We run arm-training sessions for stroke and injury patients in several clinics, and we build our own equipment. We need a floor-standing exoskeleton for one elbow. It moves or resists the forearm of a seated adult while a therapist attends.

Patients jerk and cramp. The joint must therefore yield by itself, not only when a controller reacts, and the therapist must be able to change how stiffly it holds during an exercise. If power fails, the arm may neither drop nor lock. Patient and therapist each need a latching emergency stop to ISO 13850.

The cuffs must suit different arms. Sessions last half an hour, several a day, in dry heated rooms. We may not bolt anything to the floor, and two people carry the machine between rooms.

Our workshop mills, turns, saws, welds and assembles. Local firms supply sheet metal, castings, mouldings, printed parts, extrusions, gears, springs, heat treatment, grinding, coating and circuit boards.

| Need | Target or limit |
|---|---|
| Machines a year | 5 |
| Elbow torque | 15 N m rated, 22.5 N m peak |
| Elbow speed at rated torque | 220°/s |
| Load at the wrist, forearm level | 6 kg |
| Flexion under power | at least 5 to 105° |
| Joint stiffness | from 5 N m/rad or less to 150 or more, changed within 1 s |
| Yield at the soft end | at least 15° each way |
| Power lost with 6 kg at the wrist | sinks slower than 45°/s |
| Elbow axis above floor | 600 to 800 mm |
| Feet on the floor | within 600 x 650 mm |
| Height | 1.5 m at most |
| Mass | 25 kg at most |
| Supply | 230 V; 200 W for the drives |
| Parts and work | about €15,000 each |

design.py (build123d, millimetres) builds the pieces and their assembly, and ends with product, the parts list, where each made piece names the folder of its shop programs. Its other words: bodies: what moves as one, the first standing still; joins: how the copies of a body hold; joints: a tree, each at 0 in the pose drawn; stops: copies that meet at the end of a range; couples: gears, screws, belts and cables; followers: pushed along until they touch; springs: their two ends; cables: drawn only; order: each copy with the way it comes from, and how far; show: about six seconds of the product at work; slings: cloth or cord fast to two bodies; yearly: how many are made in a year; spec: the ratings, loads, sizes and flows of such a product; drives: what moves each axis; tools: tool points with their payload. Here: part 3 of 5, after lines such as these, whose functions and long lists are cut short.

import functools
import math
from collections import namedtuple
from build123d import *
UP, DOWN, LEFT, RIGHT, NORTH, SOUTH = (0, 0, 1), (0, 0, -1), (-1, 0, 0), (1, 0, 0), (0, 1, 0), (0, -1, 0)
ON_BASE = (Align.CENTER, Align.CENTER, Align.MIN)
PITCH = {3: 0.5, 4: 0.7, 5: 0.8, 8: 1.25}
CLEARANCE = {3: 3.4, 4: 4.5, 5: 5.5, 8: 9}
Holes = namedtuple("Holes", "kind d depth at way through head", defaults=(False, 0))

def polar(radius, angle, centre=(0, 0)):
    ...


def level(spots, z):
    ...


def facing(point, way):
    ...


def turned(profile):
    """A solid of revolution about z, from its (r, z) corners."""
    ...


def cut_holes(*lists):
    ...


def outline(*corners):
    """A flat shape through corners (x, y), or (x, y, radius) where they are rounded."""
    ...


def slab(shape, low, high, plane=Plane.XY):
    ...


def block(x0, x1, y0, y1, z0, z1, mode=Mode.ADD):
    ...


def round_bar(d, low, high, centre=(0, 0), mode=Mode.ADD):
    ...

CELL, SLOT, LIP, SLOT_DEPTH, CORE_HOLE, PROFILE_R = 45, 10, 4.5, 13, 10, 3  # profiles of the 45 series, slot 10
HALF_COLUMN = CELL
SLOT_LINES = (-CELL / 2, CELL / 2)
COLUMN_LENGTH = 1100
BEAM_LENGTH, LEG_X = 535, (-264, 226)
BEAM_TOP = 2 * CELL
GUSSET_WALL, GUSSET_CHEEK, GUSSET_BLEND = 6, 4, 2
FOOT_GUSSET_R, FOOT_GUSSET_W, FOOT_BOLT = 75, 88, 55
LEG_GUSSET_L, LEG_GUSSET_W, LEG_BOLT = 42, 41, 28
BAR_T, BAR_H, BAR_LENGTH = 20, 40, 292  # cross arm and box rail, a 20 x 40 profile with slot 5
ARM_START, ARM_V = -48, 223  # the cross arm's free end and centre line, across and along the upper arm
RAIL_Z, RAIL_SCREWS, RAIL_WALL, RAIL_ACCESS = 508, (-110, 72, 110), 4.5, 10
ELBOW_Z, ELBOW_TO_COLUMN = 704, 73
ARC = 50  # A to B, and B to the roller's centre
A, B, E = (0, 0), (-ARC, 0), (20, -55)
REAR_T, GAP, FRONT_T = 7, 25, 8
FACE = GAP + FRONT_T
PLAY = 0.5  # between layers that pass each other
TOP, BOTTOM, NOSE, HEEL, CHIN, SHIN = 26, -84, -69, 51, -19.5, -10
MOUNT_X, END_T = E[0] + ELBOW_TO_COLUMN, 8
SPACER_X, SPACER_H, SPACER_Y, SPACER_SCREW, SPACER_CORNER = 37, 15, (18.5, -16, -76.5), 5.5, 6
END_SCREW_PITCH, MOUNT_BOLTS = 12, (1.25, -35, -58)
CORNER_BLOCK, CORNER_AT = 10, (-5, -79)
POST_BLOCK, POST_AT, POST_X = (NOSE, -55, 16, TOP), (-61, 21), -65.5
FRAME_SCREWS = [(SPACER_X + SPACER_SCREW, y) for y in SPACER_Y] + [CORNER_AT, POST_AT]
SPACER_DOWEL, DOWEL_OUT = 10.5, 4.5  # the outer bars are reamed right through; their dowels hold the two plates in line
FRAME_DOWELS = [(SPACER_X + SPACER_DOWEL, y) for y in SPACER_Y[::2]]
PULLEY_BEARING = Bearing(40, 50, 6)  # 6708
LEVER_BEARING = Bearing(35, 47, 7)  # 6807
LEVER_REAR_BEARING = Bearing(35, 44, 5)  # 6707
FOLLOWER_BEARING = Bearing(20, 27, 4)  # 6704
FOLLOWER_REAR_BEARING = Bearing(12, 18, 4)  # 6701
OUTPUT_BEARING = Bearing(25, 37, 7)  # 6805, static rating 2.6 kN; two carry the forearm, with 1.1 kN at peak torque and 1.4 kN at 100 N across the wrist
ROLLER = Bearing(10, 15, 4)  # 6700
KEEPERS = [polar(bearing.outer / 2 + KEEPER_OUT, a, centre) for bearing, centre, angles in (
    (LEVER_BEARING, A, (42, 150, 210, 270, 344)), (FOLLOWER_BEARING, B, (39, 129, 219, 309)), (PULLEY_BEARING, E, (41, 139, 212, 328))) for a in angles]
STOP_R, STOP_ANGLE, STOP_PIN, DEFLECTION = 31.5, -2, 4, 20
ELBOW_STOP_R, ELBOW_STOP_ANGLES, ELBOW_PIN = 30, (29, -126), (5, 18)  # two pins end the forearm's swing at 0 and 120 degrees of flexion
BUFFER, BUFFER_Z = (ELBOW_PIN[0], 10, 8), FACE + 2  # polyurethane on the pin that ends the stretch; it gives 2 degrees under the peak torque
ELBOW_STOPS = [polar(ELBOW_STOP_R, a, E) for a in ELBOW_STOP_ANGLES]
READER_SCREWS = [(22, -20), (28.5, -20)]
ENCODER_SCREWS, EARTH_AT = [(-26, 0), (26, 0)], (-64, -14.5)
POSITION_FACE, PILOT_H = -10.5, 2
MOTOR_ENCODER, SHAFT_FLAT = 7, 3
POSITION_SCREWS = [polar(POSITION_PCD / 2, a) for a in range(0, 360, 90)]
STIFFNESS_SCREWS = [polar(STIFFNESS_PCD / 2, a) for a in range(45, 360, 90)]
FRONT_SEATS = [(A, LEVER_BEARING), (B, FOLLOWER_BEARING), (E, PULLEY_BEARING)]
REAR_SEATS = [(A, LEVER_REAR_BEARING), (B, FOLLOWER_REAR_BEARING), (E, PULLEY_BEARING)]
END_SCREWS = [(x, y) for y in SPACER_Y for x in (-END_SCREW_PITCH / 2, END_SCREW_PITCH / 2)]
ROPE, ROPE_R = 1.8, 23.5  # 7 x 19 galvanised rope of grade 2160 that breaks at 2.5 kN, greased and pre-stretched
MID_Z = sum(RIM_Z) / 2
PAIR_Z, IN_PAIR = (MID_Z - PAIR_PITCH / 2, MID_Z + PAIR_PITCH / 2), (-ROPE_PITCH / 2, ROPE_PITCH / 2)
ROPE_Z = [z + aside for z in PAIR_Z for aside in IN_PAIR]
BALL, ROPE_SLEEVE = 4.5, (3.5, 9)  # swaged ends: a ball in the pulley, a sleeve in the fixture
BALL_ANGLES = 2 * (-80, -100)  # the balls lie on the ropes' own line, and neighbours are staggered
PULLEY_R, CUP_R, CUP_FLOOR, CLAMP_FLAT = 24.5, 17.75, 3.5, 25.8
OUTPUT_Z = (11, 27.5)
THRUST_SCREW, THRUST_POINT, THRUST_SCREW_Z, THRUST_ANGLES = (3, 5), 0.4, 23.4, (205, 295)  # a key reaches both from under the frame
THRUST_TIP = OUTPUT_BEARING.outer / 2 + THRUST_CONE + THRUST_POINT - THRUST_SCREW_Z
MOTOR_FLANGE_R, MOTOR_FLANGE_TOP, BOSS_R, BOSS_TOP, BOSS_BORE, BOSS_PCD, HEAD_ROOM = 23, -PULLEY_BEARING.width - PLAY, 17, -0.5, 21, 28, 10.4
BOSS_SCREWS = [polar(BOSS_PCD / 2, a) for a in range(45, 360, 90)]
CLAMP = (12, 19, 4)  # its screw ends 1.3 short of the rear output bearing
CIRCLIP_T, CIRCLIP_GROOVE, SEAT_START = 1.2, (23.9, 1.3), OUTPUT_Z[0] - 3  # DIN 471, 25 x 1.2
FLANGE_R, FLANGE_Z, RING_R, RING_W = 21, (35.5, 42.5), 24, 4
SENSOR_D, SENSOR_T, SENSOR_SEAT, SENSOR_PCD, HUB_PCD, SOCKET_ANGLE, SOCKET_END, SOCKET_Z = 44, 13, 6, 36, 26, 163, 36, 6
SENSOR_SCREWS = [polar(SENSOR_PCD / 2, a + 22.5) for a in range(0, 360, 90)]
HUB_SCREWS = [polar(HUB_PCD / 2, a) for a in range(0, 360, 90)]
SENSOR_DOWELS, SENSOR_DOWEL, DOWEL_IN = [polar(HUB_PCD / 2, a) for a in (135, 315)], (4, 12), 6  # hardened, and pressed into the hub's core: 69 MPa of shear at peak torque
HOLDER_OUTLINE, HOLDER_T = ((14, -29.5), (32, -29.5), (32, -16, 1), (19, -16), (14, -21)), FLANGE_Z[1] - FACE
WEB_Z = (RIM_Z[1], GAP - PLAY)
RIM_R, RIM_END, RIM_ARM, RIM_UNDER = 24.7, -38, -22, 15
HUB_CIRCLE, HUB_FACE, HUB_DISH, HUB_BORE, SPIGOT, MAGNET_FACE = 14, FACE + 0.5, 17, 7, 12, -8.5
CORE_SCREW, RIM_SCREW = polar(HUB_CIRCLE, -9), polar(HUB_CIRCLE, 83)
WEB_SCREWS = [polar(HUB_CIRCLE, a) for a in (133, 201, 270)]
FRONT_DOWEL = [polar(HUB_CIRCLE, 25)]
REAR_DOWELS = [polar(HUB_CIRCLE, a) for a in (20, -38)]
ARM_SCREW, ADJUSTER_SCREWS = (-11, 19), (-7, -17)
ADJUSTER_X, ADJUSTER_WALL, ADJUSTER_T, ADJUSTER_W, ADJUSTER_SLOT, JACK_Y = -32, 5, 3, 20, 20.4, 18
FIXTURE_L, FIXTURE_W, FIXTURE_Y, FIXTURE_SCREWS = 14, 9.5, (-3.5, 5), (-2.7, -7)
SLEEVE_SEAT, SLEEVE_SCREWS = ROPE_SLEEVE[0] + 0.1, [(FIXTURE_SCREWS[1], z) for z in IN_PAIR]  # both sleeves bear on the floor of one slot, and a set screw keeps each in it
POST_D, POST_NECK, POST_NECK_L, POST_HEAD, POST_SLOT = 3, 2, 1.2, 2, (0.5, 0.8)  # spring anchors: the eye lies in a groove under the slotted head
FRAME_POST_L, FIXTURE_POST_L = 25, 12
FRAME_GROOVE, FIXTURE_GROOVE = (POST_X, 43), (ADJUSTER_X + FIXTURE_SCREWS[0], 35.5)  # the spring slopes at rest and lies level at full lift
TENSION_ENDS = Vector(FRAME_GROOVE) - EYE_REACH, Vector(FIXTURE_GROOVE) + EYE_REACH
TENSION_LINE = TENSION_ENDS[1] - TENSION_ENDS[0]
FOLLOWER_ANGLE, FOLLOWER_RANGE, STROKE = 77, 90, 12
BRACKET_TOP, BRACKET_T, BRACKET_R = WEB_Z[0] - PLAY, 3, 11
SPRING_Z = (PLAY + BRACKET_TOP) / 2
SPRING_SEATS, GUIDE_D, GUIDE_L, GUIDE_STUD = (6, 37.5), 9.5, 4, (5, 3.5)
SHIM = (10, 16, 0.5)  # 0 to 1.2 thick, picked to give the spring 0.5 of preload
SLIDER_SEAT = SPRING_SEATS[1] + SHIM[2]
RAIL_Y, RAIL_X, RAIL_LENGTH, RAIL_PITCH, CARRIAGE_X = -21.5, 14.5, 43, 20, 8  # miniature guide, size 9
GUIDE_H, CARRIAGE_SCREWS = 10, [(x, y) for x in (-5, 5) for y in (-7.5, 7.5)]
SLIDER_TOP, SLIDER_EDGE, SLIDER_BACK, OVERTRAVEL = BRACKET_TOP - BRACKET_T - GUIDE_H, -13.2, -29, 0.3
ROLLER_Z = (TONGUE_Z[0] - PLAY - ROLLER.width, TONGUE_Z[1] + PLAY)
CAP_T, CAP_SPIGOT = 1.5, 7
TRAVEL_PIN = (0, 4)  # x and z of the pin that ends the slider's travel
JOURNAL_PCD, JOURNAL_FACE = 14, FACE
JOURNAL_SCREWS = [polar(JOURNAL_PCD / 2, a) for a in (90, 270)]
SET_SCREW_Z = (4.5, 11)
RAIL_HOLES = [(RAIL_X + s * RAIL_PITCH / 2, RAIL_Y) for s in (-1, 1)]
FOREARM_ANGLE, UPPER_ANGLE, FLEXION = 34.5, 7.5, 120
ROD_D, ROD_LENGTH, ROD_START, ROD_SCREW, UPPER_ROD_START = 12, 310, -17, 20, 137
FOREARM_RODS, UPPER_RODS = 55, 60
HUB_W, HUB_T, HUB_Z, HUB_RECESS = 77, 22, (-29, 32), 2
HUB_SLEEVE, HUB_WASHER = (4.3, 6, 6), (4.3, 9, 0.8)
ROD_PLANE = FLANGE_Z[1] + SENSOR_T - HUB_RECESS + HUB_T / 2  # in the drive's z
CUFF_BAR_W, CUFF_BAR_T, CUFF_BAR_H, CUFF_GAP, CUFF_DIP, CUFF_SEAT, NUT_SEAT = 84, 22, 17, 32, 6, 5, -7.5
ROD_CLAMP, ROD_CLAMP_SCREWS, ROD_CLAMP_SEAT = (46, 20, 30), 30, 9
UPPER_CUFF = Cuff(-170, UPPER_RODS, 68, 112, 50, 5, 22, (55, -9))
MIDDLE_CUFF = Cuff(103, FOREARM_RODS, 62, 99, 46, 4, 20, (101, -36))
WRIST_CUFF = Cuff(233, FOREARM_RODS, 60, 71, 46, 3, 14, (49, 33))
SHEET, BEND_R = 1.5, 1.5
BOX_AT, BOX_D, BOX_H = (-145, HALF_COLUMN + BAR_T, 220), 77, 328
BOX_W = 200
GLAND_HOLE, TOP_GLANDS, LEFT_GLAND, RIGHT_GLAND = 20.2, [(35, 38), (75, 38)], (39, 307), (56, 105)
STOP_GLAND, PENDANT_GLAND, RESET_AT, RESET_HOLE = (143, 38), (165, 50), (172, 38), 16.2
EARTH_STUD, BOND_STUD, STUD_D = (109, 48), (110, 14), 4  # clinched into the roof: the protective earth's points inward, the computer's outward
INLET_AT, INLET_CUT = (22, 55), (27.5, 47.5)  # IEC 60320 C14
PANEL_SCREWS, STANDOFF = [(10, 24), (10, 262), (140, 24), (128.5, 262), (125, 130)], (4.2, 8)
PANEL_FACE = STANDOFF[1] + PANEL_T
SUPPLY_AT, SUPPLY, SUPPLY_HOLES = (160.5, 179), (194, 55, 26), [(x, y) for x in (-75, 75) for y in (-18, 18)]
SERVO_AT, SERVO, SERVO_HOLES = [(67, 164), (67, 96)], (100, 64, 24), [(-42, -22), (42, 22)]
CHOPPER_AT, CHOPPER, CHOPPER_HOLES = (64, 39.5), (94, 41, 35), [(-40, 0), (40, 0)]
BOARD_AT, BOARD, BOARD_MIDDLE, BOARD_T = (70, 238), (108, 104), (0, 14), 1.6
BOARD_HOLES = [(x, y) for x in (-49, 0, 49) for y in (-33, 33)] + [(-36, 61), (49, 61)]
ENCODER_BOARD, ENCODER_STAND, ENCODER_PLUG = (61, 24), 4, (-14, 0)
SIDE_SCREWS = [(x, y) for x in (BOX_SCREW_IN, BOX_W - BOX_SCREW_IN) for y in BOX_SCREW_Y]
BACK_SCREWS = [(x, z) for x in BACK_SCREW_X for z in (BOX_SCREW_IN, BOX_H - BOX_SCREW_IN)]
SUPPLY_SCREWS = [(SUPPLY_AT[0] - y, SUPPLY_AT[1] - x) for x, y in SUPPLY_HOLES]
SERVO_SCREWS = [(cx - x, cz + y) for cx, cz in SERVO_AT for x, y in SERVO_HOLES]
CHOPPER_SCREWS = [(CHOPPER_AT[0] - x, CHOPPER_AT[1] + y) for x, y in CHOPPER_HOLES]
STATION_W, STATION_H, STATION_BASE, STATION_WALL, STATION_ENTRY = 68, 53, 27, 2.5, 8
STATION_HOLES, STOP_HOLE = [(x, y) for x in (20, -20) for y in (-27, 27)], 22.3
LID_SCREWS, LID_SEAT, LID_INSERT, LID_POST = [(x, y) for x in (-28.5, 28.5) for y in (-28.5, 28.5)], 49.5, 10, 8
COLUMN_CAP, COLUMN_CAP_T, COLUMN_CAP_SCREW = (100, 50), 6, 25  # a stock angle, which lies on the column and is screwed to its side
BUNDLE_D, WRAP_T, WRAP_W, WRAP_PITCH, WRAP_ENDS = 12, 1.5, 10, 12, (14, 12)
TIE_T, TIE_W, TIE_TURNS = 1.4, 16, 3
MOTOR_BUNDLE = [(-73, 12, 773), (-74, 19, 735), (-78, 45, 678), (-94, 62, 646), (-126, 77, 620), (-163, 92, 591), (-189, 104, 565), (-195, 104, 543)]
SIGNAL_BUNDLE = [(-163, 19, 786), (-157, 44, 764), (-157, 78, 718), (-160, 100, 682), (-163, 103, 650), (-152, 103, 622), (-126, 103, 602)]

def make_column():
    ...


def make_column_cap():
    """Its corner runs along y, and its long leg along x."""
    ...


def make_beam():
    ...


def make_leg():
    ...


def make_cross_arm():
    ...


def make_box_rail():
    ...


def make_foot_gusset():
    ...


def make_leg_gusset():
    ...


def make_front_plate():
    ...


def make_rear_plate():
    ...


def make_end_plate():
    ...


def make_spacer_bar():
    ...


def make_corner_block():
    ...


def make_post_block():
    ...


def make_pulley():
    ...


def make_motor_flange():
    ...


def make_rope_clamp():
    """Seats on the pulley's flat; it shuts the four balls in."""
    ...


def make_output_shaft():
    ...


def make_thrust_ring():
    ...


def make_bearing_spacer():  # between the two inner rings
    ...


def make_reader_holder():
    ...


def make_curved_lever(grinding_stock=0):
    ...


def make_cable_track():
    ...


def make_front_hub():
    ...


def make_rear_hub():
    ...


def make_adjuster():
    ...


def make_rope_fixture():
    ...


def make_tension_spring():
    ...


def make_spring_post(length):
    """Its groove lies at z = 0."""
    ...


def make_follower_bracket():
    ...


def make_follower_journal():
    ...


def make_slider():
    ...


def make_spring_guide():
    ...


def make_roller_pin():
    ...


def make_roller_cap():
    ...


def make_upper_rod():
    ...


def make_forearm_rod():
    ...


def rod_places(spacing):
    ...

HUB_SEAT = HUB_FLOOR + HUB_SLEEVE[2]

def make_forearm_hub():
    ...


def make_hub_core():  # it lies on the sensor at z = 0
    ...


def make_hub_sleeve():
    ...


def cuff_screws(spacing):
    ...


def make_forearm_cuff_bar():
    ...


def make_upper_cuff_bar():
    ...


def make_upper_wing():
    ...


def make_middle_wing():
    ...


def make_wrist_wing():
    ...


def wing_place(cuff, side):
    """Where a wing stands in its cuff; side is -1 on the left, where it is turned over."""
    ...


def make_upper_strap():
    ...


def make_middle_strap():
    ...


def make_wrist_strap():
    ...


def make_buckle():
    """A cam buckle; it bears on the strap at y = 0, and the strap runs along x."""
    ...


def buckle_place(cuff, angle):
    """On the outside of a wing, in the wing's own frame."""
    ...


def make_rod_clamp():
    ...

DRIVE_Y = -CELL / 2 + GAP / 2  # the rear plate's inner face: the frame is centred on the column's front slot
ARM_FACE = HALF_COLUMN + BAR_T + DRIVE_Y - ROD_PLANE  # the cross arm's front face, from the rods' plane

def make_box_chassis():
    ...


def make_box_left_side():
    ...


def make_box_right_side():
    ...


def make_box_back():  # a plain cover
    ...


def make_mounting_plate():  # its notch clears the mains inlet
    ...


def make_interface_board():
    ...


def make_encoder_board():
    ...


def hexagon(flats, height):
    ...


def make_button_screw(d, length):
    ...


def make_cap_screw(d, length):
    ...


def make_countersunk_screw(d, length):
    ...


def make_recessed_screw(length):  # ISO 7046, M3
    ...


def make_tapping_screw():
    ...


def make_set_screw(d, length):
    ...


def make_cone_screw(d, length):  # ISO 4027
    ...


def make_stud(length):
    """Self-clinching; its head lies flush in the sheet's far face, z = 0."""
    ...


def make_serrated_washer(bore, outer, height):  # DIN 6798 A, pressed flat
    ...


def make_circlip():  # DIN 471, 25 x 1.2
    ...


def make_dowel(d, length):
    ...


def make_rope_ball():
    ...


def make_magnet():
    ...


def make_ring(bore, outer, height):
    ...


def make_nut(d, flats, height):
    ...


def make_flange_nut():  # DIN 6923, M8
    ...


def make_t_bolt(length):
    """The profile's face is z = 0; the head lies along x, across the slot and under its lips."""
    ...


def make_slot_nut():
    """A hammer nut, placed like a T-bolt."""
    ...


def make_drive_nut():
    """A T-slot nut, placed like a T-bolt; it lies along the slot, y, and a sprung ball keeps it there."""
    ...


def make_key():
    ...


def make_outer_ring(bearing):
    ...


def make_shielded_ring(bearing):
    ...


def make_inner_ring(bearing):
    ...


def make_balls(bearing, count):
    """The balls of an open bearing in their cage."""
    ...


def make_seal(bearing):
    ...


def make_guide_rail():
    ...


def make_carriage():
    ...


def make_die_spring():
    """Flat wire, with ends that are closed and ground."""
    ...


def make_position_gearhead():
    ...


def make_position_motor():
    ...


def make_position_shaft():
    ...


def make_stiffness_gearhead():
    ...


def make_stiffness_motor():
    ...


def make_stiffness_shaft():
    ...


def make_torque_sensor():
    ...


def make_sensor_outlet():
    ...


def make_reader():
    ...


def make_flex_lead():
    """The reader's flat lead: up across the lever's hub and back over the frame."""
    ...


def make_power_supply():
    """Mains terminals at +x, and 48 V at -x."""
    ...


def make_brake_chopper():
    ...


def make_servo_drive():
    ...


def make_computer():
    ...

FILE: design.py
def station_shell(low, high, floor):
    with BuildPart() as shell:
        with BuildSketch(Plane.XY.offset(low)):
            RectangleRounded(STATION_W, STATION_W, 5)
        extrude(amount=high - low)
        with BuildSketch(Plane.XY.offset(floor)):
            RectangleRounded(STATION_W - 2 * STATION_WALL, STATION_W - 2 * STATION_WALL, 3.5)
        extrude(amount=high - low - STATION_WALL, mode=Mode.SUBTRACT)
        for corner in LID_SCREWS:
            round_bar(LID_POST, low, high, corner)
    return shell.part


def make_stop_box():
    with BuildPart() as base:
        add(station_shell(0, STATION_BASE, STATION_WALL))
        block(-13, 13, STATION_W / 2 - STATION_ENTRY, STATION_W / 2, 0, STATION_BASE)
        cut_holes(Holes("drilled", CLEARANCE[4], STATION_WALL, level(STATION_HOLES, 0), DOWN, True), Holes("flat", 20, STATION_ENTRY, [(0, STATION_W / 2, STATION_BASE / 2)], NORTH, True),
                  Holes("flat", 3, LID_INSERT, level(LID_SCREWS, STATION_BASE), UP, True))
    return base.part


def make_stop_box_lid():
    with BuildPart() as lid:
        add(station_shell(STATION_BASE, STATION_H, STATION_BASE))
        fillet(lid.edges().group_by(Axis.Z)[-1], 2)
        round_bar(STOP_HOLE, STATION_BASE, STATION_H, mode=Mode.SUBTRACT)
        cut_holes(Holes("drilled", CLEARANCE[3], STATION_H - STATION_BASE, level(LID_SCREWS, STATION_H), UP, True), Holes("flat", 6, STATION_H - LID_SEAT, level(LID_SCREWS, STATION_H), UP, True))
    return lid.part


def make_reset_button():
    with BuildPart() as button:
        add(turned([(0, -26), (7, -26), (7, -15), (8, -15), (8, 0), (9, 0), (9, 1.2), (8.2, 2), (6.1, 2), (6.1, 1.5), (6, 1.5), (6, 2.3), (0, 2.3)]))
        with Locations((-4, 0, -29), (4, 0, -29)):
            Box(0.5, 2.8, 8)
    return button.part


def make_stop_body():
    return turned([(0, -13), (11, -13), (11, 0), (14.75, 0), (14.75, 10), (13.75, 11), (9.2, 11), (9.2, 5), (0, 5)])


def make_stop_head():
    with BuildPart() as head:
        round_bar(40, 20, 39)
        fillet(head.edges().group_by(Axis.Z)[-1], 9.5)
        round_bar(18.2, 10.2, 21)
    return head.part


def make_stop_contacts():
    with BuildPart() as contacts:
        block(-14.75, 14.75, -14.75, 14.75, -19, -13)
        for x in (-9.85, 0.15):
            block(x, x + 9.7, -19, 19, -47, -19)
    return contacts.part


def make_inlet():
    w, h = INLET_CUT
    with BuildPart() as inlet:
        with BuildSketch():
            RectangleRounded(31, 51.5, 2)
        extrude(amount=3)
        with BuildSketch():
            RectangleRounded(w - 0.4, h - 0.4, 2.3)
        extrude(amount=-24)
        add(slab(c13_face(0), -13.5, 3), mode=Mode.SUBTRACT)
        with Locations((-7, -15.5, -24), (7, -15.5, -24), (0, -11.5, -24), (-4, 14, -24), (4, 14, -24)):
            Box(0.8, 4.8, 16)
        block(-9, 9, 8, 20, 3, 5.5)  # rocker
        block(-11.5, 11.5, -3.2, 3.8, 3, 3.6)  # fuse drawer
        for side in (-1, 1):  # snaps
            add(slab(outline((side * (w / 2 - 0.5), -SHEET - 0.1), (side * (w / 2 + 0.6), -SHEET - 0.1), (side * (w / 2 - 0.5), -SHEET - 7)), -4, 4, Plane.XZ))
    return inlet.part


def c13_face(play):
    w, low, high = 12.3 - play, -21.8 + play, -5.2 - play
    return outline((-w, low), (w, low), (w, high - 5), (w - 5, high), (5 - w, high), (-w, high - 5))


def make_cord_connector():
    with BuildPart() as connector:
        add(slab(c13_face(0), -13.5, 4))
        block(-13, 13, -23, -4.5, 4, 30)
        round_bar(11, 30, 42, (0, -13.5))
    return connector.part


def make_gland():
    with BuildPart() as gland:
        add(turned([(6.5, -8), (10, -8), (10, 0), (12, 0), (12, 20), (10.5, 25), (8, 27), (6.5, 27)]))
        for z, high in ((0, 6.5), (7.5, 10)):
            with Locations((0, 0, z)):
                add(hexagon(25, high))
        round_bar(13, -8, 27, mode=Mode.SUBTRACT)
    return gland.part


def make_ring_terminal(hole):
    with BuildPart() as terminal:
        round_bar(2 * hole, 0, 0.8)
        block(0, 8, -1.7, 1.7, 0, 0.8)
        with Locations(facing((7, 0, 2), RIGHT)):
            Cylinder(2, 10, align=ON_BASE)
        round_bar(hole, 0, 0.8, mode=Mode.SUBTRACT)
    return terminal.part


PLUG_GROOVE = 15.2


def make_mains_plug():  # CEE 7/7
    with BuildPart() as plug:
        add(turned([(0, 0), (18.4, 0), (18.4, 17.5), (19.75, 17.5), (19.75, 21.5), (11, 46), (5.5, 46), (5.5, 53), (0, 53)]))
        for y in (-PLUG_GROOVE - 10, PLUG_GROOVE):
            block(-4.5, 4.5, y, y + 10, 0, 17.5, Mode.SUBTRACT)
    return plug.part


def make_plug_pins():
    with BuildPart() as pins:
        block(-12, 12, -2.5, 2.5, -0.3, 0)
        pin = turned([(0, -19), (1.4, -19), (2.4, -17.6), (2.4, 0), (0, 0)])
        with GridLocations(19, 0, 2, 1):
            add(pin)
    return pins.part


def make_plug_contact():
    """One of the two earth strips, in its groove."""
    with BuildPart() as strip:
        block(-2, 2, PLUG_GROOVE, PLUG_GROOVE + 0.6, 1, 17)
    return strip.part


def make_screen_plug():
    """A VGA plug with its two thumb screws; its lead leaves toward +z."""
    side = outline((-17, -20), (17, -20), (17, -8), (9, -8), (9, 8), (5, 20), (-5, 20), (-9, 8), (-9, -8), (-17, -8))
    with BuildPart() as plug:
        add(slab(side, -8, 8, Plane.YZ))
        chamfer(plug.faces().filter_by(Axis.X).edges(), 0.6)
        with Locations((0, -12.5, -8), (0, 12.5, -8)):
            add(turned([(0, 0), (2, 0), (2, 8), (3, 9), (3, 22), (0, 22)]))
    return plug.part


def make_lead_plug(d, length, bore=0):
    """A moulded plug, socket or ferrite on a lead that runs along z."""
    return turned([(bore / 2, -length / 2), (d / 2 - 1, -length / 2), (d / 2, 1 - length / 2), (d / 2, length / 4), (0.28 * d, length / 2), (bore / 2, length / 2)])


def make_ribbed_plug(d, length):
    """A mini-DIN plug or socket with its ribbed strain relief, toward +z."""
    with BuildPart() as plug:
        add(make_lead_plug(d, length))
        for k in range(3):
            z = length / 4 + 1.5 + 2.5 * k
            add(turned([(0.24 * d, z), (d, z), (d, z + 1), (0.24 * d, z + 1)]), mode=Mode.SUBTRACT)
    return plug.part


def make_taped_plug():
    """Wrapped in tape, which runs out in a tail."""
    with BuildPart() as plug:
        add(make_lead_plug(10, 36))
        add(turned([(0, 9), (4, 9), (2, 26), (1.2, 38), (0, 38)]))
    return plug.part


def make_round_plug(d, height):
    return turned([(0, -height / 2), (d / 2 - 1, -height / 2), (d / 2, 1 - height / 2), (d / 2, height / 2 - 1), (d / 2 - 1, height / 2), (5, height / 2), (4.5, height / 2 + 6), (0, height / 2 + 6)])


def bundle_line(points):
    with BuildLine() as line:
        Spline(*points)
    return line.edge()


def spiral_wrap(points):
    """A band that winds round a bundle of cables, and leaves its two ends bare."""
    centre, radius = bundle_line(points), (BUNDLE_D + WRAP_T) / 2
    steps, across, coil = int(8 * (centre.length - sum(WRAP_ENDS)) / WRAP_PITCH), Vector(RIGHT), []
    for k in range(steps + 1):
        share = (WRAP_ENDS[0] + k * WRAP_PITCH / 8) / centre.length
        along = centre % share
        across = (across - along * across.dot(along)).normalized()
        coil.append(Plane(centre @ share, x_dir=across, z_dir=along))
    with BuildPart() as wrap:
        with BuildLine():
            path = Spline(*[plane.from_local_coords((*polar(radius, 45 * k), 0)) for k, plane in enumerate(coil)])
        with BuildSketch(Plane(path @ 0, x_dir=coil[0].x_dir, z_dir=path % 0)):
            Rectangle(WRAP_T, WRAP_W)
        sweep(path=path, is_frenet=True)
    return wrap.part


def make_motor_wrap():
    return spiral_wrap(MOTOR_BUNDLE)


def make_signal_wrap():
    return spiral_wrap(SIGNAL_BUNDLE)


def make_bundle_tie():
    """A hook-and-loop tape, wound on itself."""
    step = (TIE_T + 0.1) / 2
    with BuildPart() as tie:
        with BuildSketch():
            with BuildLine():
                for k in range(2 * TIE_TURNS):
                    CenterArc((step * (k % 2), 0), (BUNDLE_D + TIE_T) / 2 + k * step, 180 * (k % 2), 180)
            trace(line_width=TIE_T)
        extrude(amount=TIE_W / 2, both=True)
    return tie.part


def make_lead_tie():
    with BuildPart() as tie:
        round_bar(15.4, -1.8, 1.8)
        block(-11.5, -6, -3, 3, -3, 3)  # its head
        round_bar(13, -3, 3, mode=Mode.SUBTRACT)
    return tie.part


def make_lead_block(*size):
    with BuildPart() as housing:
        Box(*size)
        chamfer(housing.edges(), 0.6)
    return housing.part


# ================================================================ where things stand

DRIVE = Location((-HALF_COLUMN - MOUNT_X, DRIVE_Y, ELBOW_Z - E[1]), (90, 0, 0))
PULLEY = DRIVE * Pos(*E)
OUTPUT = PULLEY * Rot(0, 0, -FOREARM_ANGLE)
SENSOR = OUTPUT * Pos(0, 0, FLANGE_Z[1])
FOLLOWER = DRIVE * Pos(*B) * Rot(0, 0, -FOLLOWER_ANGLE)
END_PLATE = DRIVE * Pos(MOUNT_X - END_T, 0, GAP / 2) * Rot(0, 90, 0)
ELBOW = (PULLEY * Pos(0, 0, ROD_PLANE)).position
FOREARM = Location(ELBOW, (0, FOREARM_ANGLE, 0)) * Rot(180, 0, 0)
UPPER_ARM = Location(ELBOW, (0, UPPER_ANGLE, 0)) * Rot(180, 0, 0)
CUFFS = {UPPER_CUFF: UPPER_ARM * Pos(0, 0, UPPER_CUFF.z), MIDDLE_CUFF: FOREARM * Pos(0, 0, MIDDLE_CUFF.z), WRIST_CUFF: FOREARM * Pos(0, 0, WRIST_CUFF.z)}
BUCKLES = [CUFFS[cuff] * wing_place(cuff, side) * buckle_place(cuff, angle)
           for cuff, side, angle in ((UPPER_CUFF, -1, 64), (MIDDLE_CUFF, 1, 36), (WRIST_CUFF, 1, 31))]
BOX = Pos(*BOX_AT)
FLIP, QUARTER = Rot(180, 0, 0), Rot(0, 0, 90)
FOOT_GUSSETS = [Location((s * HALF_COLUMN, 0, BEAM_TOP), (0, 0, 90 - 90 * s)) for s in (-1, 1)]
LEG_GUSSETS = [Location((x, s * CELL, CELL), (0, 0, 90 * s)) for x in LEG_X for s in (-1, 1)]
INLET = BOX * Location(Plane((BOX_W, *INLET_AT), x_dir=NORTH, z_dir=RIGHT))
COLUMN_TOP = Pos(0, 0, BEAM_TOP + COLUMN_LENGTH)
CAP_NUTS = [COLUMN_TOP * facing((HALF_COLUMN, y, -COLUMN_CAP_SCREW), RIGHT) for y in SLOT_LINES]
STATIONS = [COLUMN_TOP * Pos(0, 0, COLUMN_CAP_T), Location((-130, -220, 0), (0, 0, -90))]
STOPS = [station * Pos(0, 0, STATION_H) for station in STATIONS]
STATION_GLANDS = [station * facing((0, STATION_W / 2, STATION_BASE / 2), NORTH) for station in STATIONS]
RESET = BOX * Pos(*RESET_AT, BOX_H - SHEET)
EARTH, BONDING = BOX * facing((*EARTH_STUD, BOX_H - SHEET), DOWN), BOX * Pos(*BOND_STUD, BOX_H - 2 * SHEET)
INTERFACE = BOX * Location(Plane((BOARD_AT[0], 2 * STANDOFF[1], BOARD_AT[1]), x_dir=LEFT, z_dir=NORTH))
ENCODER = DRIVE * Pos(0, 0, -REAR_T - ENCODER_STAND - BOARD_T)
GLANDS = [BOX * facing(*spot) for spot in [((x, y, BOX_H - SHEET), UP) for x, y in TOP_GLANDS] + [
    ((0, *LEFT_GLAND), LEFT), ((BOX_W, *RIGHT_GLAND), RIGHT), ((*STOP_GLAND, BOX_H - SHEET), UP), ((*PENDANT_GLAND, SHEET), DOWN)]]
TERMINAL_T, NUT_T = 0.8, 3.2
EARTH_WASHER, DRIVE_EARTH_WASHER, STUD_LENGTHS = (4.3, 8, 0.5), (3.2, 6, 0.4), (20, 12)
# On either stud a serrated washer and a nut bite into the sheet first. The incoming earth has the next nut to itself, and the two leads that go on lie under a third (IEC 61010-1).
LOCKED = EARTH_WASHER[2] + NUT_T
LUG_SEATS = (SHEET + LOCKED, SHEET + 2 * LOCKED + TERMINAL_T)
EARTH_LUGS = [BONDING * Pos(0, 0, LUG_SEATS[0]) * QUARTER, EARTH * Pos(0, 0, LUG_SEATS[0]) * Rot(0, 0, 200),
              EARTH * Pos(0, 0, LUG_SEATS[1]) * QUARTER, EARTH * Pos(0, 0, LUG_SEATS[1] + TERMINAL_T) * Rot(0, 0, 135)]
EARTH_LOCKS = [BONDING * Pos(0, 0, SHEET), EARTH_LUGS[0] * Pos(0, 0, TERMINAL_T), EARTH * Pos(0, 0, SHEET), EARTH_LUGS[1] * Pos(0, 0, TERMINAL_T), EARTH_LUGS[3] * Pos(0, 0, TERMINAL_T)]
DRIVE_EARTH = DRIVE * Pos(*EARTH_AT, -REAR_T) * Rot(0, 0, 225) * FLIP
DRIVE_LUG = DRIVE_EARTH * Pos(0, 0, DRIVE_EARTH_WASHER[2])
POWER_PLUG, SIGNAL_PLUG = ((-73, 12, 783), (26, 20)), ((-165, 12, 788), (30, 14, 10))  # centre, size
MAINS_PLUGS = [Location((x, y, 19.75), (-90, turn, 0)) for x, y, turn in ((16, 243, -12), (58, 252, -2))]
KEYBOARD_SOCKETS = [Location((262, 110, 253), (0, -25, 0)), Location((210, 110, 278), (0, 0, 0))]
KEYBOARD_PLUG, FERRITE, SCREEN_PLUG = Location((208, 110, 238), (180, -8, 0)), Pos(161, 110, 175), Pos(154, 110, 112)
TAPED_PLUG, SPLITTER_PLUG = Location((-70, -57, 622), (0, 38, 0)), Location((198, 110, 421), (0, 127, 0))
BUNDLE_TIE, LEAD_TIE = Location((-187, 104, 530), (0, -55, 0)), Location((194, 110, 331), (0, 125, 0))


def at(frame, points, way=UP):
    return [frame * facing(point, way) for point in points]


def on_panel(spot, x_dir=LEFT):
    return BOX * Location(Plane((spot[0], PANEL_FACE, spot[1]), x_dir=x_dir, z_dir=NORTH))


def under_panel(spots):
    return at(BOX, [(x, STANDOFF[1], z) for x, z in spots], SOUTH)

def cuff_bars(*cuffs):
    return [CUFFS[cuff] * Rot(0, turn, 0) * Pos(0, 0, (CUFF_GAP + CUFF_BAR_H) / 2) for cuff in cuffs for turn in (180, 0)]


def cuff_spots(y, way):
    return [bar * facing((x, y, 0), way) for cuff in CUFFS for bar in cuff_bars(cuff) for x in cuff_screws(cuff.rods)]


def on_cross_arm(x):
    """Where the cross arm's centre line passes a slot of the column."""
    centre = (UPPER_ARM * Pos(0, 0, -ARM_V)).position
    return (x, -HALF_COLUMN, centre.Z - (x - centre.X) * math.tan(math.radians(UPPER_ANGLE)))


# each T-bolt: its place on the profile's face, and how much it grips
GUSSET_BOLTS = ([(g * facing((0, 0, CELL / 2), RIGHT) * QUARTER, GUSSET_WALL) for g in LEG_GUSSETS] + [(g * Pos(LEG_BOLT, 0, 0) * QUARTER, GUSSET_WALL) for g in LEG_GUSSETS[:3]]
                + [(g * Pos(FOOT_BOLT, y, 0) * QUARTER, GUSSET_WALL) for g in FOOT_GUSSETS for y in SLOT_LINES]
                + [(g * facing((0, y, FOOT_BOLT), RIGHT), GUSSET_WALL) for g in FOOT_GUSSETS for y in SLOT_LINES])
# No spanner enters the upper window of the drive's frame, so that place has a button head; a bit ratchet turns it with the drive complete
(DRIVE_SCREW, _), *DRIVE_BOLTS = [(facing((-HALF_COLUMN, -CELL / 2, DRIVE.position.Z + y), LEFT), END_T) for y in MOUNT_BOLTS]
LONG_BOLTS = ([(LEG_GUSSETS[3] * Pos(LEG_BOLT, 0, 0) * QUARTER, GUSSET_WALL)] + [(facing(on_cross_arm(x), SOUTH), BAR_T) for x in SLOT_LINES]
              + [(facing((x, HALF_COLUMN, RAIL_Z), NORTH), BAR_T + SHEET) for x in SLOT_LINES])
T_BOLT_LENGTHS = (20, 25, 35)
FRONT_RING = {bearing: DRIVE * Pos(*centre, FACE - bearing.width) for centre, bearing in FRONT_SEATS}
REAR_RING = {bearing: DRIVE * Pos(*centre, -bearing.width) for centre, bearing in REAR_SEATS}
OUTPUT_RINGS = [PULLEY * Pos(0, 0, z) for z in OUTPUT_Z]
ROPE_BALLS = [PULLEY * Rot(0, 0, a) * facing((ROPE_R, 0, z), NORTH) for a, z in zip(BALL_ANGLES, ROPE_Z)]
THRUST_SCREWS = [PULLEY * Rot(0, 0, a) * facing((THRUST_TIP + THRUST_SCREW[1], 0, THRUST_SCREW_Z), RIGHT) for a in THRUST_ANGLES]
ROLLERS = at(FOLLOWER, [(ARC, 0, z) for z in ROLLER_Z])
PIN_ENDS = [FOLLOWER * facing((ARC, 0, ROLLER_Z[0]), DOWN), FOLLOWER * facing((ARC, 0, ROLLER_Z[1] + ROLLER.width), UP)]
CARRIAGE = FOLLOWER * Pos(CARRIAGE_X, RAIL_Y, SLIDER_TOP)
HUB_SEATS = at(FOREARM, [(x, HUB_SEAT, z) for x, z in HUB_SCREWS], NORTH)
ROD_CLAMPS = at(UPPER_ARM, level(rod_places(UPPER_RODS), -ARM_V))
POST_FEET = [(POST_X, TOP), (ADJUSTER_X + FIXTURE_SCREWS[0], ROPE_R + FIXTURE_Y[1])]

if __name__ == "__main__":
    assembly = Compound(children=[
        Location((LEG_X[0] - CELL / 2, 0, BEAM_TOP - CELL / 2)) * make_beam(),  # Beam-1
        *[Location((x, 0, CELL / 2), (90, 0, 0)) * make_leg() for x in LEG_X],  # Leg
        Location((0, 0, BEAM_TOP)) * make_column(),  # Column-1
        *[place * make_foot_gusset() for place in FOOT_GUSSETS],  # Foot gusset
        *[place * make_leg_gusset() for place in LEG_GUSSETS],  # Leg gusset
        *[place * make_t_bolt(T_BOLT_LENGTHS[0]) for place, _ in GUSSET_BOLTS],  # Gusset bolt
        *[place * make_t_bolt(T_BOLT_LENGTHS[1]) for place, _ in DRIVE_BOLTS],  # Drive bolt
        *[place * make_t_bolt(T_BOLT_LENGTHS[2]) for place, _ in LONG_BOLTS],  # Long bolt
        *[place * Pos(0, 0, grip) * make_flange_nut() for place, grip in GUSSET_BOLTS + DRIVE_BOLTS + LONG_BOLTS],  # Flange nut
        DRIVE_SCREW * make_drive_nut(),  # Drive nut-1
        DRIVE_SCREW * Pos(0, 0, END_T) * make_button_screw(8, 20),  # Drive screw-1

        END_PLATE * make_end_plate(),  # End plate-1
        *[DRIVE * Pos(SPACER_X, y) * make_spacer_bar() for y in SPACER_Y],  # Spacer bar
        *[DRIVE * Pos(*spot) * make_dowel(3, 10) for spot in level(FRAME_DOWELS, -DOWEL_OUT) + level(FRAME_DOWELS, GAP + DOWEL_OUT - 10)],  # Frame dowel
        *[place * make_countersunk_screw(4, 16) for place in at(END_PLATE, level(END_SCREWS, END_T))],  # End screw
        DRIVE * make_rear_plate(),  # Rear plate-1
        DRIVE * make_front_plate(),  # Front plate-1
        DRIVE * Pos(*CORNER_AT) * make_corner_block(),  # Corner block-1
        DRIVE * make_post_block(),  # Post block-1
        *[place * make_button_screw(3, 14) for place in at(DRIVE, level(FRAME_SCREWS, -REAR_T), DOWN) + at(DRIVE, level(FRAME_SCREWS, FACE))],  # Frame screw
        *[place * make_button_screw(3, 6) for place in at(DRIVE, level(KEEPERS, FACE))],  # Keeper screw
        DRIVE * Pos(*polar(STOP_R, STOP_ANGLE), FACE - 12) * make_dowel(STOP_PIN, 12),  # Stop pin-1
        *[place * make_dowel(*ELBOW_PIN) for place in at(DRIVE, level(ELBOW_STOPS, GAP))],  # Elbow stop pin
        DRIVE * Pos(*ELBOW_STOPS[0], BUFFER_Z) * make_ring(*BUFFER),  # Buffer-1
        *[ring[PULLEY_BEARING] * make_shielded_ring(PULLEY_BEARING) for ring in (REAR_RING, FRONT_RING)],  # Pulley bearing outer
        *[ring[PULLEY_BEARING] * make_inner_ring(PULLEY_BEARING) for ring in (REAR_RING, FRONT_RING)],  # Pulley bearing inner
        FRONT_RING[LEVER_BEARING] * make_outer_ring(LEVER_BEARING),  # Lever bearing outer-1
        FRONT_RING[LEVER_BEARING] * make_balls(LEVER_BEARING, 24),  # Lever bearing balls-1
        FRONT_RING[LEVER_BEARING] * make_inner_ring(LEVER_BEARING),  # Lever bearing inner-1
        REAR_RING[LEVER_REAR_BEARING] * make_shielded_ring(LEVER_REAR_BEARING),  # Lever rear bearing outer-1
        REAR_RING[LEVER_REAR_BEARING] * make_inner_ring(LEVER_REAR_BEARING),  # Lever rear bearing inner-1
        FRONT_RING[FOLLOWER_BEARING] * make_outer_ring(FOLLOWER_BEARING),  # Follower bearing outer-1
        FRONT_RING[FOLLOWER_BEARING] * make_seal(FOLLOWER_BEARING),  # Follower bearing seal-1
        FRONT_RING[FOLLOWER_BEARING] * make_inner_ring(FOLLOWER_BEARING),  # Follower bearing inner-1
        REAR_RING[FOLLOWER_REAR_BEARING] * make_shielded_ring(FOLLOWER_REAR_BEARING),  # Follower rear bearing outer-1
        REAR_RING[FOLLOWER_REAR_BEARING] * make_inner_ring(FOLLOWER_REAR_BEARING),  # Follower rear bearing inner-1

        PULLEY * make_pulley(),  # Pulley-1
        *[place * make_rope_ball() for place in ROPE_BALLS],  # Rope ball
        PULLEY * facing((0, -CLAMP_FLAT, MID_Z), SOUTH) * make_rope_clamp(),  # Rope clamp-1
        PULLEY * facing((0, -CLAMP_FLAT - CLAMP[2], MID_Z), SOUTH) * make_button_screw(3, 10),  # Rope clamp screw-1
        PULLEY * Pos(0, 0, POSITION_FACE) * make_position_gearhead(),  # Position gearhead-1
        PULLEY * Pos(0, 0, POSITION_FACE) * make_position_motor(),  # Position motor-1
        PULLEY * make_motor_flange(),  # Motor flange-1
        *[place * make_countersunk_screw(4, 10) for place in at(PULLEY, level(POSITION_SCREWS, MOTOR_FLANGE_TOP))],  # Gearhead screw
        *[place * make_cap_screw(4, 10) for place in at(PULLEY, level(BOSS_SCREWS, CUP_FLOOR))],  # Flange screw
        OUTPUT * make_position_shaft(),  # Position shaft-1
        OUTPUT * make_key(),  # Key-1
        OUTPUT * make_output_shaft(),  # Output shaft-1
        *[place * make_shielded_ring(OUTPUT_BEARING) for place in OUTPUT_RINGS],  # Output bearing outer
        *[place * make_inner_ring(OUTPUT_BEARING) for place in OUTPUT_RINGS],  # Output bearing inner
        OUTPUT * make_bearing_spacer(),  # Bearing spacer-1
        OUTPUT * Pos(0, 0, OUTPUT_Z[0] - CIRCLIP_T) * make_circlip(),  # Circlip-1
        PULLEY * make_thrust_ring(),  # Thrust ring-1
        *[place * make_cone_screw(*THRUST_SCREW) for place in THRUST_SCREWS],  # Thrust screw
        SENSOR * Pos(0, 0, -RING_W) * make_ring(2 * FLANGE_R, 2 * RING_R, RING_W),  # Magnet ring-1
        SENSOR * make_torque_sensor(),  # Torque sensor-1
        SENSOR * Rot(0, 0, SOCKET_ANGLE) * make_sensor_outlet(),  # Sensor outlet-1
        *[place * make_cap_screw(3, 12) for place in at(SENSOR, level(SENSOR_SCREWS, SENSOR_SEAT))],  # Sensor screw
        *[place * make_dowel(*SENSOR_DOWEL) for place in at(SENSOR, level(SENSOR_DOWELS, SENSOR_T - DOWEL_IN))],  # Sensor dowel
        DRIVE * make_reader_holder(),  # Reader holder-1
        *[place * make_button_screw(3, 16) for place in at(DRIVE, level(READER_SCREWS, FACE + HOLDER_T))],  # Holder screw
        DRIVE * make_reader(),  # Reader-1
        DRIVE * make_flex_lead(),  # Flat lead-1

        DRIVE * make_curved_lever(),  # Curved lever-1
        DRIVE * make_cable_track(),  # Cable track-1
        DRIVE * Pos(*ARM_SCREW, WEB_Z[1]) * make_recessed_screw(8),  # Track screw-1
        DRIVE * make_front_hub(),  # Front hub-1
        DRIVE * make_rear_hub(),  # Rear hub-1
        *[DRIVE * Pos(*spot) * make_dowel(3, 10) for spot in level(FRONT_DOWEL, WEB_Z[1] - 6) + level(REAR_DOWELS, PLAY - 4)],  # Hub dowel
        *[place * make_button_screw(4, 20) for place in at(DRIVE, level([CORE_SCREW, RIM_SCREW], HUB_FACE))],  # Long hub screw
        *[place * make_button_screw(4, 12) for place in at(DRIVE, level(WEB_SCREWS, HUB_FACE)) + at(DRIVE, level([CORE_SCREW, RIM_SCREW], -LEVER_REAR_BEARING.width), DOWN)],  # Hub screw
        DRIVE * Pos(0, 0, MAGNET_FACE) * make_magnet(),  # Magnet-1
        DRIVE * make_adjuster(),  # Adjuster-1
        *[place * make_button_screw(3, 10) for place in at(DRIVE, [(x, RIM_R + ADJUSTER_T, MID_Z) for x in ADJUSTER_SCREWS], NORTH)],  # Adjuster screw
        DRIVE * facing((ADJUSTER_X, JACK_Y, MID_Z), LEFT) * make_set_screw(3, 10),  # Jack screw-1
        *[DRIVE * Pos(ADJUSTER_X, ROPE_R, z) * make_rope_fixture() for z in PAIR_Z],  # Rope fixture
        *[place * make_ring(ROPE, *ROPE_SLEEVE) for place in at(DRIVE, [(ADJUSTER_X - FIXTURE_L, ROPE_R, z) for z in ROPE_Z], RIGHT)],  # Rope sleeve
        *[place * make_set_screw(3, 3) for place in at(DRIVE, [(ADJUSTER_X + x, ROPE_R + ROPE_SLEEVE[0] / 2 + 3, z + aside) for z in PAIR_Z for x, aside in SLEEVE_SCREWS], NORTH)],  # Rope screw
        *[place * make_spring_post(FIXTURE_POST_L) for place in at(DRIVE, [(*FIXTURE_GROOVE, z) for z in PAIR_Z], NORTH)],  # Fixture post
        *[place * make_spring_post(FRAME_POST_L) for place in at(DRIVE, [(*FRAME_GROOVE, z) for z in PAIR_Z], NORTH)],  # Frame post
        *[place * make_nut(3, 5.5, 1.5) for place in at(DRIVE, [(*foot, z) for foot in POST_FEET for z in PAIR_Z], NORTH)],  # Post nut
        *[DRIVE * Pos(0, 0, z) * Location(Plane(TENSION_ENDS[0], x_dir=UP, z_dir=TENSION_LINE)) * make_tension_spring() for z in PAIR_Z],  # Tension spring
        ENCODER * make_encoder_board(),  # Encoder board-1
        *[place * make_ring(3.2, 6, ENCODER_STAND) for place in at(ENCODER, level(ENCODER_SCREWS, BOARD_T))],  # Board spacer
        *[place * make_button_screw(3, 10) for place in at(ENCODER, level(ENCODER_SCREWS, 0), DOWN)],  # Encoder screw

        DRIVE * Pos(*B, -REAR_T) * make_stiffness_gearhead(),  # Stiffness gearhead-1
        DRIVE * Pos(*B, -REAR_T) * make_stiffness_motor(),  # Stiffness motor-1
        *[place * make_recessed_screw(12) for place in at(DRIVE * Pos(*B), level(STIFFNESS_SCREWS, 0))],  # Stiffness screw
        FOLLOWER * make_stiffness_shaft(),  # Stiffness shaft-1
        FOLLOWER * make_follower_bracket(),  # Follower bracket-1
        *[place * make_set_screw(5, 6) for place in at(FOLLOWER, [(-SHAFT_FLAT - 6, 0, z) for z in SET_SCREW_Z], LEFT)],  # Bracket screw
        FOLLOWER * make_follower_journal(),  # Follower journal-1
        *[place * make_button_screw(3, 20) for place in at(FOLLOWER, level(JOURNAL_SCREWS, JOURNAL_FACE))],  # Journal screw
        FOLLOWER * facing((TRAVEL_PIN[0], 4 - BRACKET_R, TRAVEL_PIN[1]), SOUTH) * make_dowel(3, 8),  # Travel pin-1
        CARRIAGE * make_carriage(),  # Carriage-1
        *[place * make_recessed_screw(6) for place in at(CARRIAGE, level(CARRIAGE_SCREWS, GUIDE_H + BRACKET_T))],  # Carriage screw
        FOLLOWER * Pos(RAIL_X, RAIL_Y, SLIDER_TOP) * make_guide_rail(),  # Guide rail-1
        *[place * make_cap_screw(3, 8) for place in at(FOLLOWER, level(RAIL_HOLES, SLIDER_TOP + 3))],  # Guide screw
        FOLLOWER * make_slider(),  # Slider-1
        FOLLOWER * facing((SLIDER_SEAT, 0, SPRING_Z), LEFT) * make_spring_guide(),  # Spring guide-1
        FOLLOWER * facing((SLIDER_SEAT, 0, SPRING_Z), LEFT) * make_ring(*SHIM),  # Spring shim-1
        FOLLOWER * facing((SPRING_SEATS[0], 0, SPRING_Z), RIGHT) * make_die_spring(),  # Die spring-1
        FOLLOWER * Pos(ARC, 0, SPRING_Z) * make_roller_pin(),  # Roller pin-1
        *[place * make_inner_ring(ROLLER) for place in ROLLERS],  # Roller inner
        *[place * make_balls(ROLLER, 14) for place in ROLLERS],  # Roller balls
        *[place * make_outer_ring(ROLLER) for place in ROLLERS],  # Roller outer
        *[place * make_roller_cap() for place in PIN_ENDS],  # Roller cap
        *[place * Pos(0, 0, CAP_T) * make_recessed_screw(8) for place in PIN_ENDS],  # Roller screw

        FOREARM * make_forearm_hub(),  # Forearm hub-1
        SENSOR * Pos(0, 0, SENSOR_T) * make_hub_core(),  # Hub core-1
        *[place * FLIP * make_hub_sleeve() for place in HUB_SEATS],  # Hub sleeve
        *[place * make_ring(*HUB_WASHER) for place in HUB_SEATS],  # Hub washer
        *[place * Pos(0, 0, HUB_WASHER[2]) * make_button_screw(4, 25) for place in HUB_SEATS],  # Forearm screw
        *[place * make_forearm_rod() for place in at(FOREARM, level(rod_places(FOREARM_RODS), ROD_START))],  # Forearm rod
        *[place * make_button_screw(4, 16) for place in at(FOREARM, [(x, -HUB_T / 2, ROD_SCREW) for x, _ in rod_places(FOREARM_RODS)], SOUTH)],  # Rod screw
        UPPER_ARM * Pos(0, ARM_FACE - BAR_T / 2, -ARM_V) * make_cross_arm(),  # Cross arm-1
        *[place * make_rod_clamp() for place in ROD_CLAMPS],  # Rod clamp
        *[place * facing((s * ROD_CLAMP_SCREWS / 2, ROD_CLAMP_SEAT, 0), NORTH) * make_button_screw(4, 25) for place in ROD_CLAMPS for s in (-1, 1)],  # Rod clamp screw
        *[place * make_upper_rod() for place in at(UPPER_ARM, level(rod_places(UPPER_RODS), -UPPER_ROD_START - ROD_LENGTH))],  # Upper rod
        *[place * make_upper_cuff_bar() for place in cuff_bars(UPPER_CUFF)],  # Upper cuff bar
        *[place * make_forearm_cuff_bar() for place in cuff_bars(MIDDLE_CUFF, WRIST_CUFF)],  # Forearm cuff bar
        *[place * make_button_screw(4, 16) for place in cuff_spots(CUFF_SEAT, NORTH)],  # Cuff screw
        *[place * make_nut(4, 7, NUT_T) for place in cuff_spots(NUT_SEAT, SOUTH)],  # Cuff nut
        *[CUFFS[UPPER_CUFF] * wing_place(UPPER_CUFF, side) * make_upper_wing() for side in (-1, 1)],  # Upper wing
        *[CUFFS[MIDDLE_CUFF] * wing_place(MIDDLE_CUFF, side) * make_middle_wing() for side in (-1, 1)],  # Middle wing
        *[CUFFS[WRIST_CUFF] * wing_place(WRIST_CUFF, side) * make_wrist_wing() for side in (-1, 1)],  # Wrist wing
        CUFFS[UPPER_CUFF] * make_upper_strap(),  # Upper strap-1
        CUFFS[MIDDLE_CUFF] * make_middle_strap(),  # Middle strap-1
        CUFFS[WRIST_CUFF] * make_wrist_strap(),  # Wrist strap-1
        *[place * make_buckle() for place in BUCKLES],  # Buckle

        Location((0, HALF_COLUMN + BAR_T / 2, RAIL_Z)) * make_box_rail(),  # Box rail-1
        *[facing((x, BOX_AT[1] - RAIL_WALL, RAIL_Z), SOUTH) * make_cap_screw(5, 12) for x in RAIL_SCREWS],  # Rail screw
        facing((RAIL_SCREWS[0], BOX_AT[1] + SHEET, RAIL_Z), NORTH) * make_nut(5, 8, 4.7),  # Rail nut-1
        BOX * make_box_chassis(),  # Box chassis-1
        BOX * make_box_left_side(),  # Box left side-1
        BOX * make_box_right_side(),  # Box right side-1
        BOX * make_box_back(),  # Box back-1
        *[place * make_tapping_screw() for place in at(BOX, level(SIDE_SCREWS, 0), DOWN) + at(BOX, level(SIDE_SCREWS, BOX_H)) + at(BOX, [(x, BOX_D, z) for x, z in BACK_SCREWS], NORTH)],  # Box screw
        BOX * make_mounting_plate(),  # Mounting plate-1
        *[place * make_button_screw(3, 6) for place in at(BOX, [(x, PANEL_FACE, z) for x, z in PANEL_SCREWS], NORTH)],  # Plate screw
        on_panel(SUPPLY_AT, DOWN) * make_power_supply(),  # Power supply-1
        *[on_panel(spot) * make_servo_drive() for spot in SERVO_AT],  # Servo drive

        on_panel(CHOPPER_AT) * make_brake_chopper(),  # Brake chopper-1
        *[place * make_button_screw(4, 6) for place in under_panel(SUPPLY_SCREWS)],  # Supply screw
        *[place * make_button_screw(4, 6) for place in under_panel(SERVO_SCREWS + CHOPPER_SCREWS)],  # Servo screw
        *[place * make_ring(3, *STANDOFF) for place in at(INTERFACE, level(BOARD_HOLES, -STANDOFF[1])) + at(BOX, [(x, 0, z) for x, z in PANEL_SCREWS], NORTH)],  # Standoff
        INTERFACE * make_interface_board(),  # Interface board-1
        *[place * make_button_screw(3, 6) for place in at(INTERFACE, level(BOARD_HOLES, BOARD_T))],  # Board screw
        INLET * make_inlet(),  # Mains inlet-1
        INLET * make_cord_connector(),  # Cord connector-1
        COLUMN_TOP * Location((HALF_COLUMN + COLUMN_CAP_T, 0, COLUMN_CAP_T), (0, 180, 0)) * make_column_cap(),  # Column cap-1
        *[place * make_slot_nut() for place in CAP_NUTS],  # Slot nut
        *[place * Pos(0, 0, COLUMN_CAP_T) * make_button_screw(4, 16) for place in CAP_NUTS],  # Column cap screw
        *[place * make_stop_box() for place in STATIONS],  # Stop box
        *[place * make_stop_box_lid() for place in STATIONS],  # Stop box lid
        *[place * make_cap_screw(3, 30) for station in STATIONS for place in at(station, level(LID_SCREWS, LID_SEAT))],  # Lid screw
        *[place * make_button_screw(4, 8) for place in at(STATIONS[0], level(STATION_HOLES, STATION_WALL))],  # Stop box screw
        *[place * make_gland() for place in STATION_GLANDS],  # Stop box gland
        *[place * make_stop_body() for place in STOPS],  # Stop button body
        *[place * make_stop_head() for place in STOPS],  # Stop button head
        *[place * Pos(0, 0, -STATION_WALL - 5) * make_ring(22, 29, 5) for place in STOPS],  # Stop button nut
        *[place * make_stop_contacts() for place in STOPS],  # Stop button contacts
        RESET * make_reset_button(),  # Reset button-1
        RESET * Pos(0, 0, -SHEET) * FLIP * make_nut(16, 18, 3),  # Reset button nut-1
        *[place * make_gland() for place in GLANDS],  # Gland
        *[place * Pos(0, 0, -SHEET) * FLIP * make_nut(20, 26, 6) for place in GLANDS],  # Gland nut
        EARTH * make_stud(STUD_LENGTHS[0]),  # Earth stud-1
        BONDING * make_stud(STUD_LENGTHS[1]),  # Bonding stud-1
        *[place * make_ring_terminal(4.3) for place in EARTH_LUGS],  # Earth terminal
        *[place * make_serrated_washer(*EARTH_WASHER) for place in EARTH_LOCKS],  # Earth washer
        *[place * Pos(0, 0, EARTH_WASHER[2]) * make_nut(4, 7, NUT_T) for place in EARTH_LOCKS],  # Earth nut
        DRIVE_EARTH * make_serrated_washer(*DRIVE_EARTH_WASHER),  # Drive earth washer-1
        DRIVE_LUG * make_ring_terminal(3.2),  # Drive earth terminal-1
        DRIVE_LUG * Pos(0, 0, TERMINAL_T) * make_button_screw(3, 6),  # Drive earth screw-1
        Location() * make_computer(),  # Computer-1
        Pos(*POWER_PLUG[0]) * make_round_plug(*POWER_PLUG[1]),  # Motor plug-1
        Pos(*SIGNAL_PLUG[0]) * make_lead_block(*SIGNAL_PLUG[1]),  # Signal plug-1
        TAPED_PLUG * make_taped_plug(),  # Sensor plug-1
        Location() * make_motor_wrap(),  # Motor wrap-1
        Location() * make_signal_wrap(),  # Signal wrap-1
        BUNDLE_TIE * make_bundle_tie(),  # Bundle tie-1
        LEAD_TIE * make_lead_tie(),  # Lead tie-1
        SPLITTER_PLUG * make_ribbed_plug(14, 36),  # Splitter plug-1
        *[place * make_mains_plug() for place in MAINS_PLUGS],  # Mains plug
        *[place * make_plug_pins() for place in MAINS_PLUGS],  # Plug pins
        *[place * Rot(0, 0, turn) * make_plug_contact() for place in MAINS_PLUGS for turn in (0, 180)],  # Plug contact
        *[place * make_ribbed_plug(14, 36) for place in KEYBOARD_SOCKETS],  # Keyboard socket
        KEYBOARD_PLUG * make_ribbed_plug(13, 36),  # Keyboard plug-1
        FERRITE * make_lead_plug(18, 40, 7.4),  # Ferrite-1
        SCREEN_PLUG * make_screen_plug(),  # Screen plug-1
    ])


# ================================================================ product

def spot(frame, x, y, z):
    return [round(v, 2) for v in (frame * Pos(x, y, z)).position]


def way(frame, x, y, z):
    return [round(v, 4) for v in (frame * Pos(x, y, z)).position - frame.position]


def copies(name, *numbers):
    """The first so many copies of a piece, or those from one number to another."""
    first, last = numbers if len(numbers) == 2 else (1, numbers[0])
    return [f"{name}-{k}" for k in range(first, last + 1)]


def one(*names):
    return [f"{name}-1" for name in names]


def put(names, source, travel, **more):
    return {"put": names, "from": list(source), "travel": travel, **more}


def thread(male, d, start, end, pitch=None):
    return {"male": male, "d": d, "pitch": pitch or PITCH[d], "from": list(start), "to": list(end)}


def tapped(d, spots, top, bottom):
    return [thread(False, d, (x, y, top), (x, y, bottom)) for x, y in spots]


def made(material, finish, *names):
    return {name: {"folder": name.lower().replace(" ", "_"), "material": material, "finish": finish} for name in names}


def bought(title, material, finish, grams=None, **more):
    return {"bought": title, "material": material, "finish": finish, **({"grams": grams} if grams else {}), **more}


def standard(size, finish="stainless steel"):
    return {"bought": size, "finish": finish}


def recessed(length):
    return bought(f"countersunk screw ISO 7046 M3x{length}", "steel", "zinc steel", threads=[thread(True, 3, (0, 0, -1.65), (0, 0, -length))])


def spring_post(length):
    return bought(f"grooved anchor post M{POST_D} x {length} for the eye of an extension spring", "stainless steel 303", "stainless steel", threads=[thread(True, POST_D, (0, 0, -POST_HEAD), (0, 0, POST_HEAD - length))])


def t_bolt(length):
    return bought(f"T-head bolt M8 x {length} for slot 10", "steel, class 8.8", "zinc steel", threads=[thread(True, 8, (0, 0, 2 - LIP), (0, 0, length - LIP))])


def bearing(name, number, sizes, **finishes):
    title = f"ball bearing {number}, {sizes.bore} x {sizes.outer} x {sizes.width}"
    return {f"{name} {part}": bought(title, "bearing steel 100Cr6", finish) for part, finish in {"outer": "steel", "inner": "steel", **finishes}.items()}


POSITION_UNIT = "planetary gear motor 42 mm, 48 V, 80 W, 156:1, 15 N m, with encoder"
STIFFNESS_UNIT = "planetary gear motor 32 mm, 48 V, 20 W, 231:1, 5 N m, with encoder"
GUIDE_UNIT = "profile rail and carriage miniature 9, standard, 43 long, 1.86 kN"
SENSOR_UNIT, READER_UNIT = "reaction torque sensor 30 N m, 44 x 13", "absolute magnetic read head 5 V, SSI, with flat lead"
STOP_UNIT = "latching emergency stop switch, 22 mm, red mushroom head, 2 NC, 10 A"
STATION_UNIT, RESET_UNIT = "enclosure 68 x 68 x 53 for one 22 mm button, IP65, with four M3 brass inserts for its lid", "reset push button for a 16 mm hole, one make contact, 48 V 1 A"
GLAND_UNIT = "nylon gland with locknut, M20 x 1.5, for cables to 13 mm"
STRAP_UNIT, PLUG_UNIT = "webbing strap 30 mm with cam buckle", "moulded mains plug with earth contacts, 10 A, on a three-core cord"

PIECES = {
    **made("aluminium 6063-T6", "aluminium", "Beam", "Leg", "Column", "Cross arm", "Box rail"),
    **made("aluminium 6061-T6", "aluminium", "End plate", "Spacer bar", "Rear plate", "Front plate", "Corner block", "Post block", "Forearm rod", "Upper rod"),
    **made("aluminium 7075-T6", "aluminium", "Pulley", "Cable track", "Front hub", "Rear hub", "Adjuster", "Follower bracket", "Follower journal", "Slider", "Spring guide"),
    **made("stainless steel 303", "stainless steel", "Rope fixture", "Roller pin", "Roller cap"),
    **made("stainless steel 304", "stainless steel", "Rope clamp"),
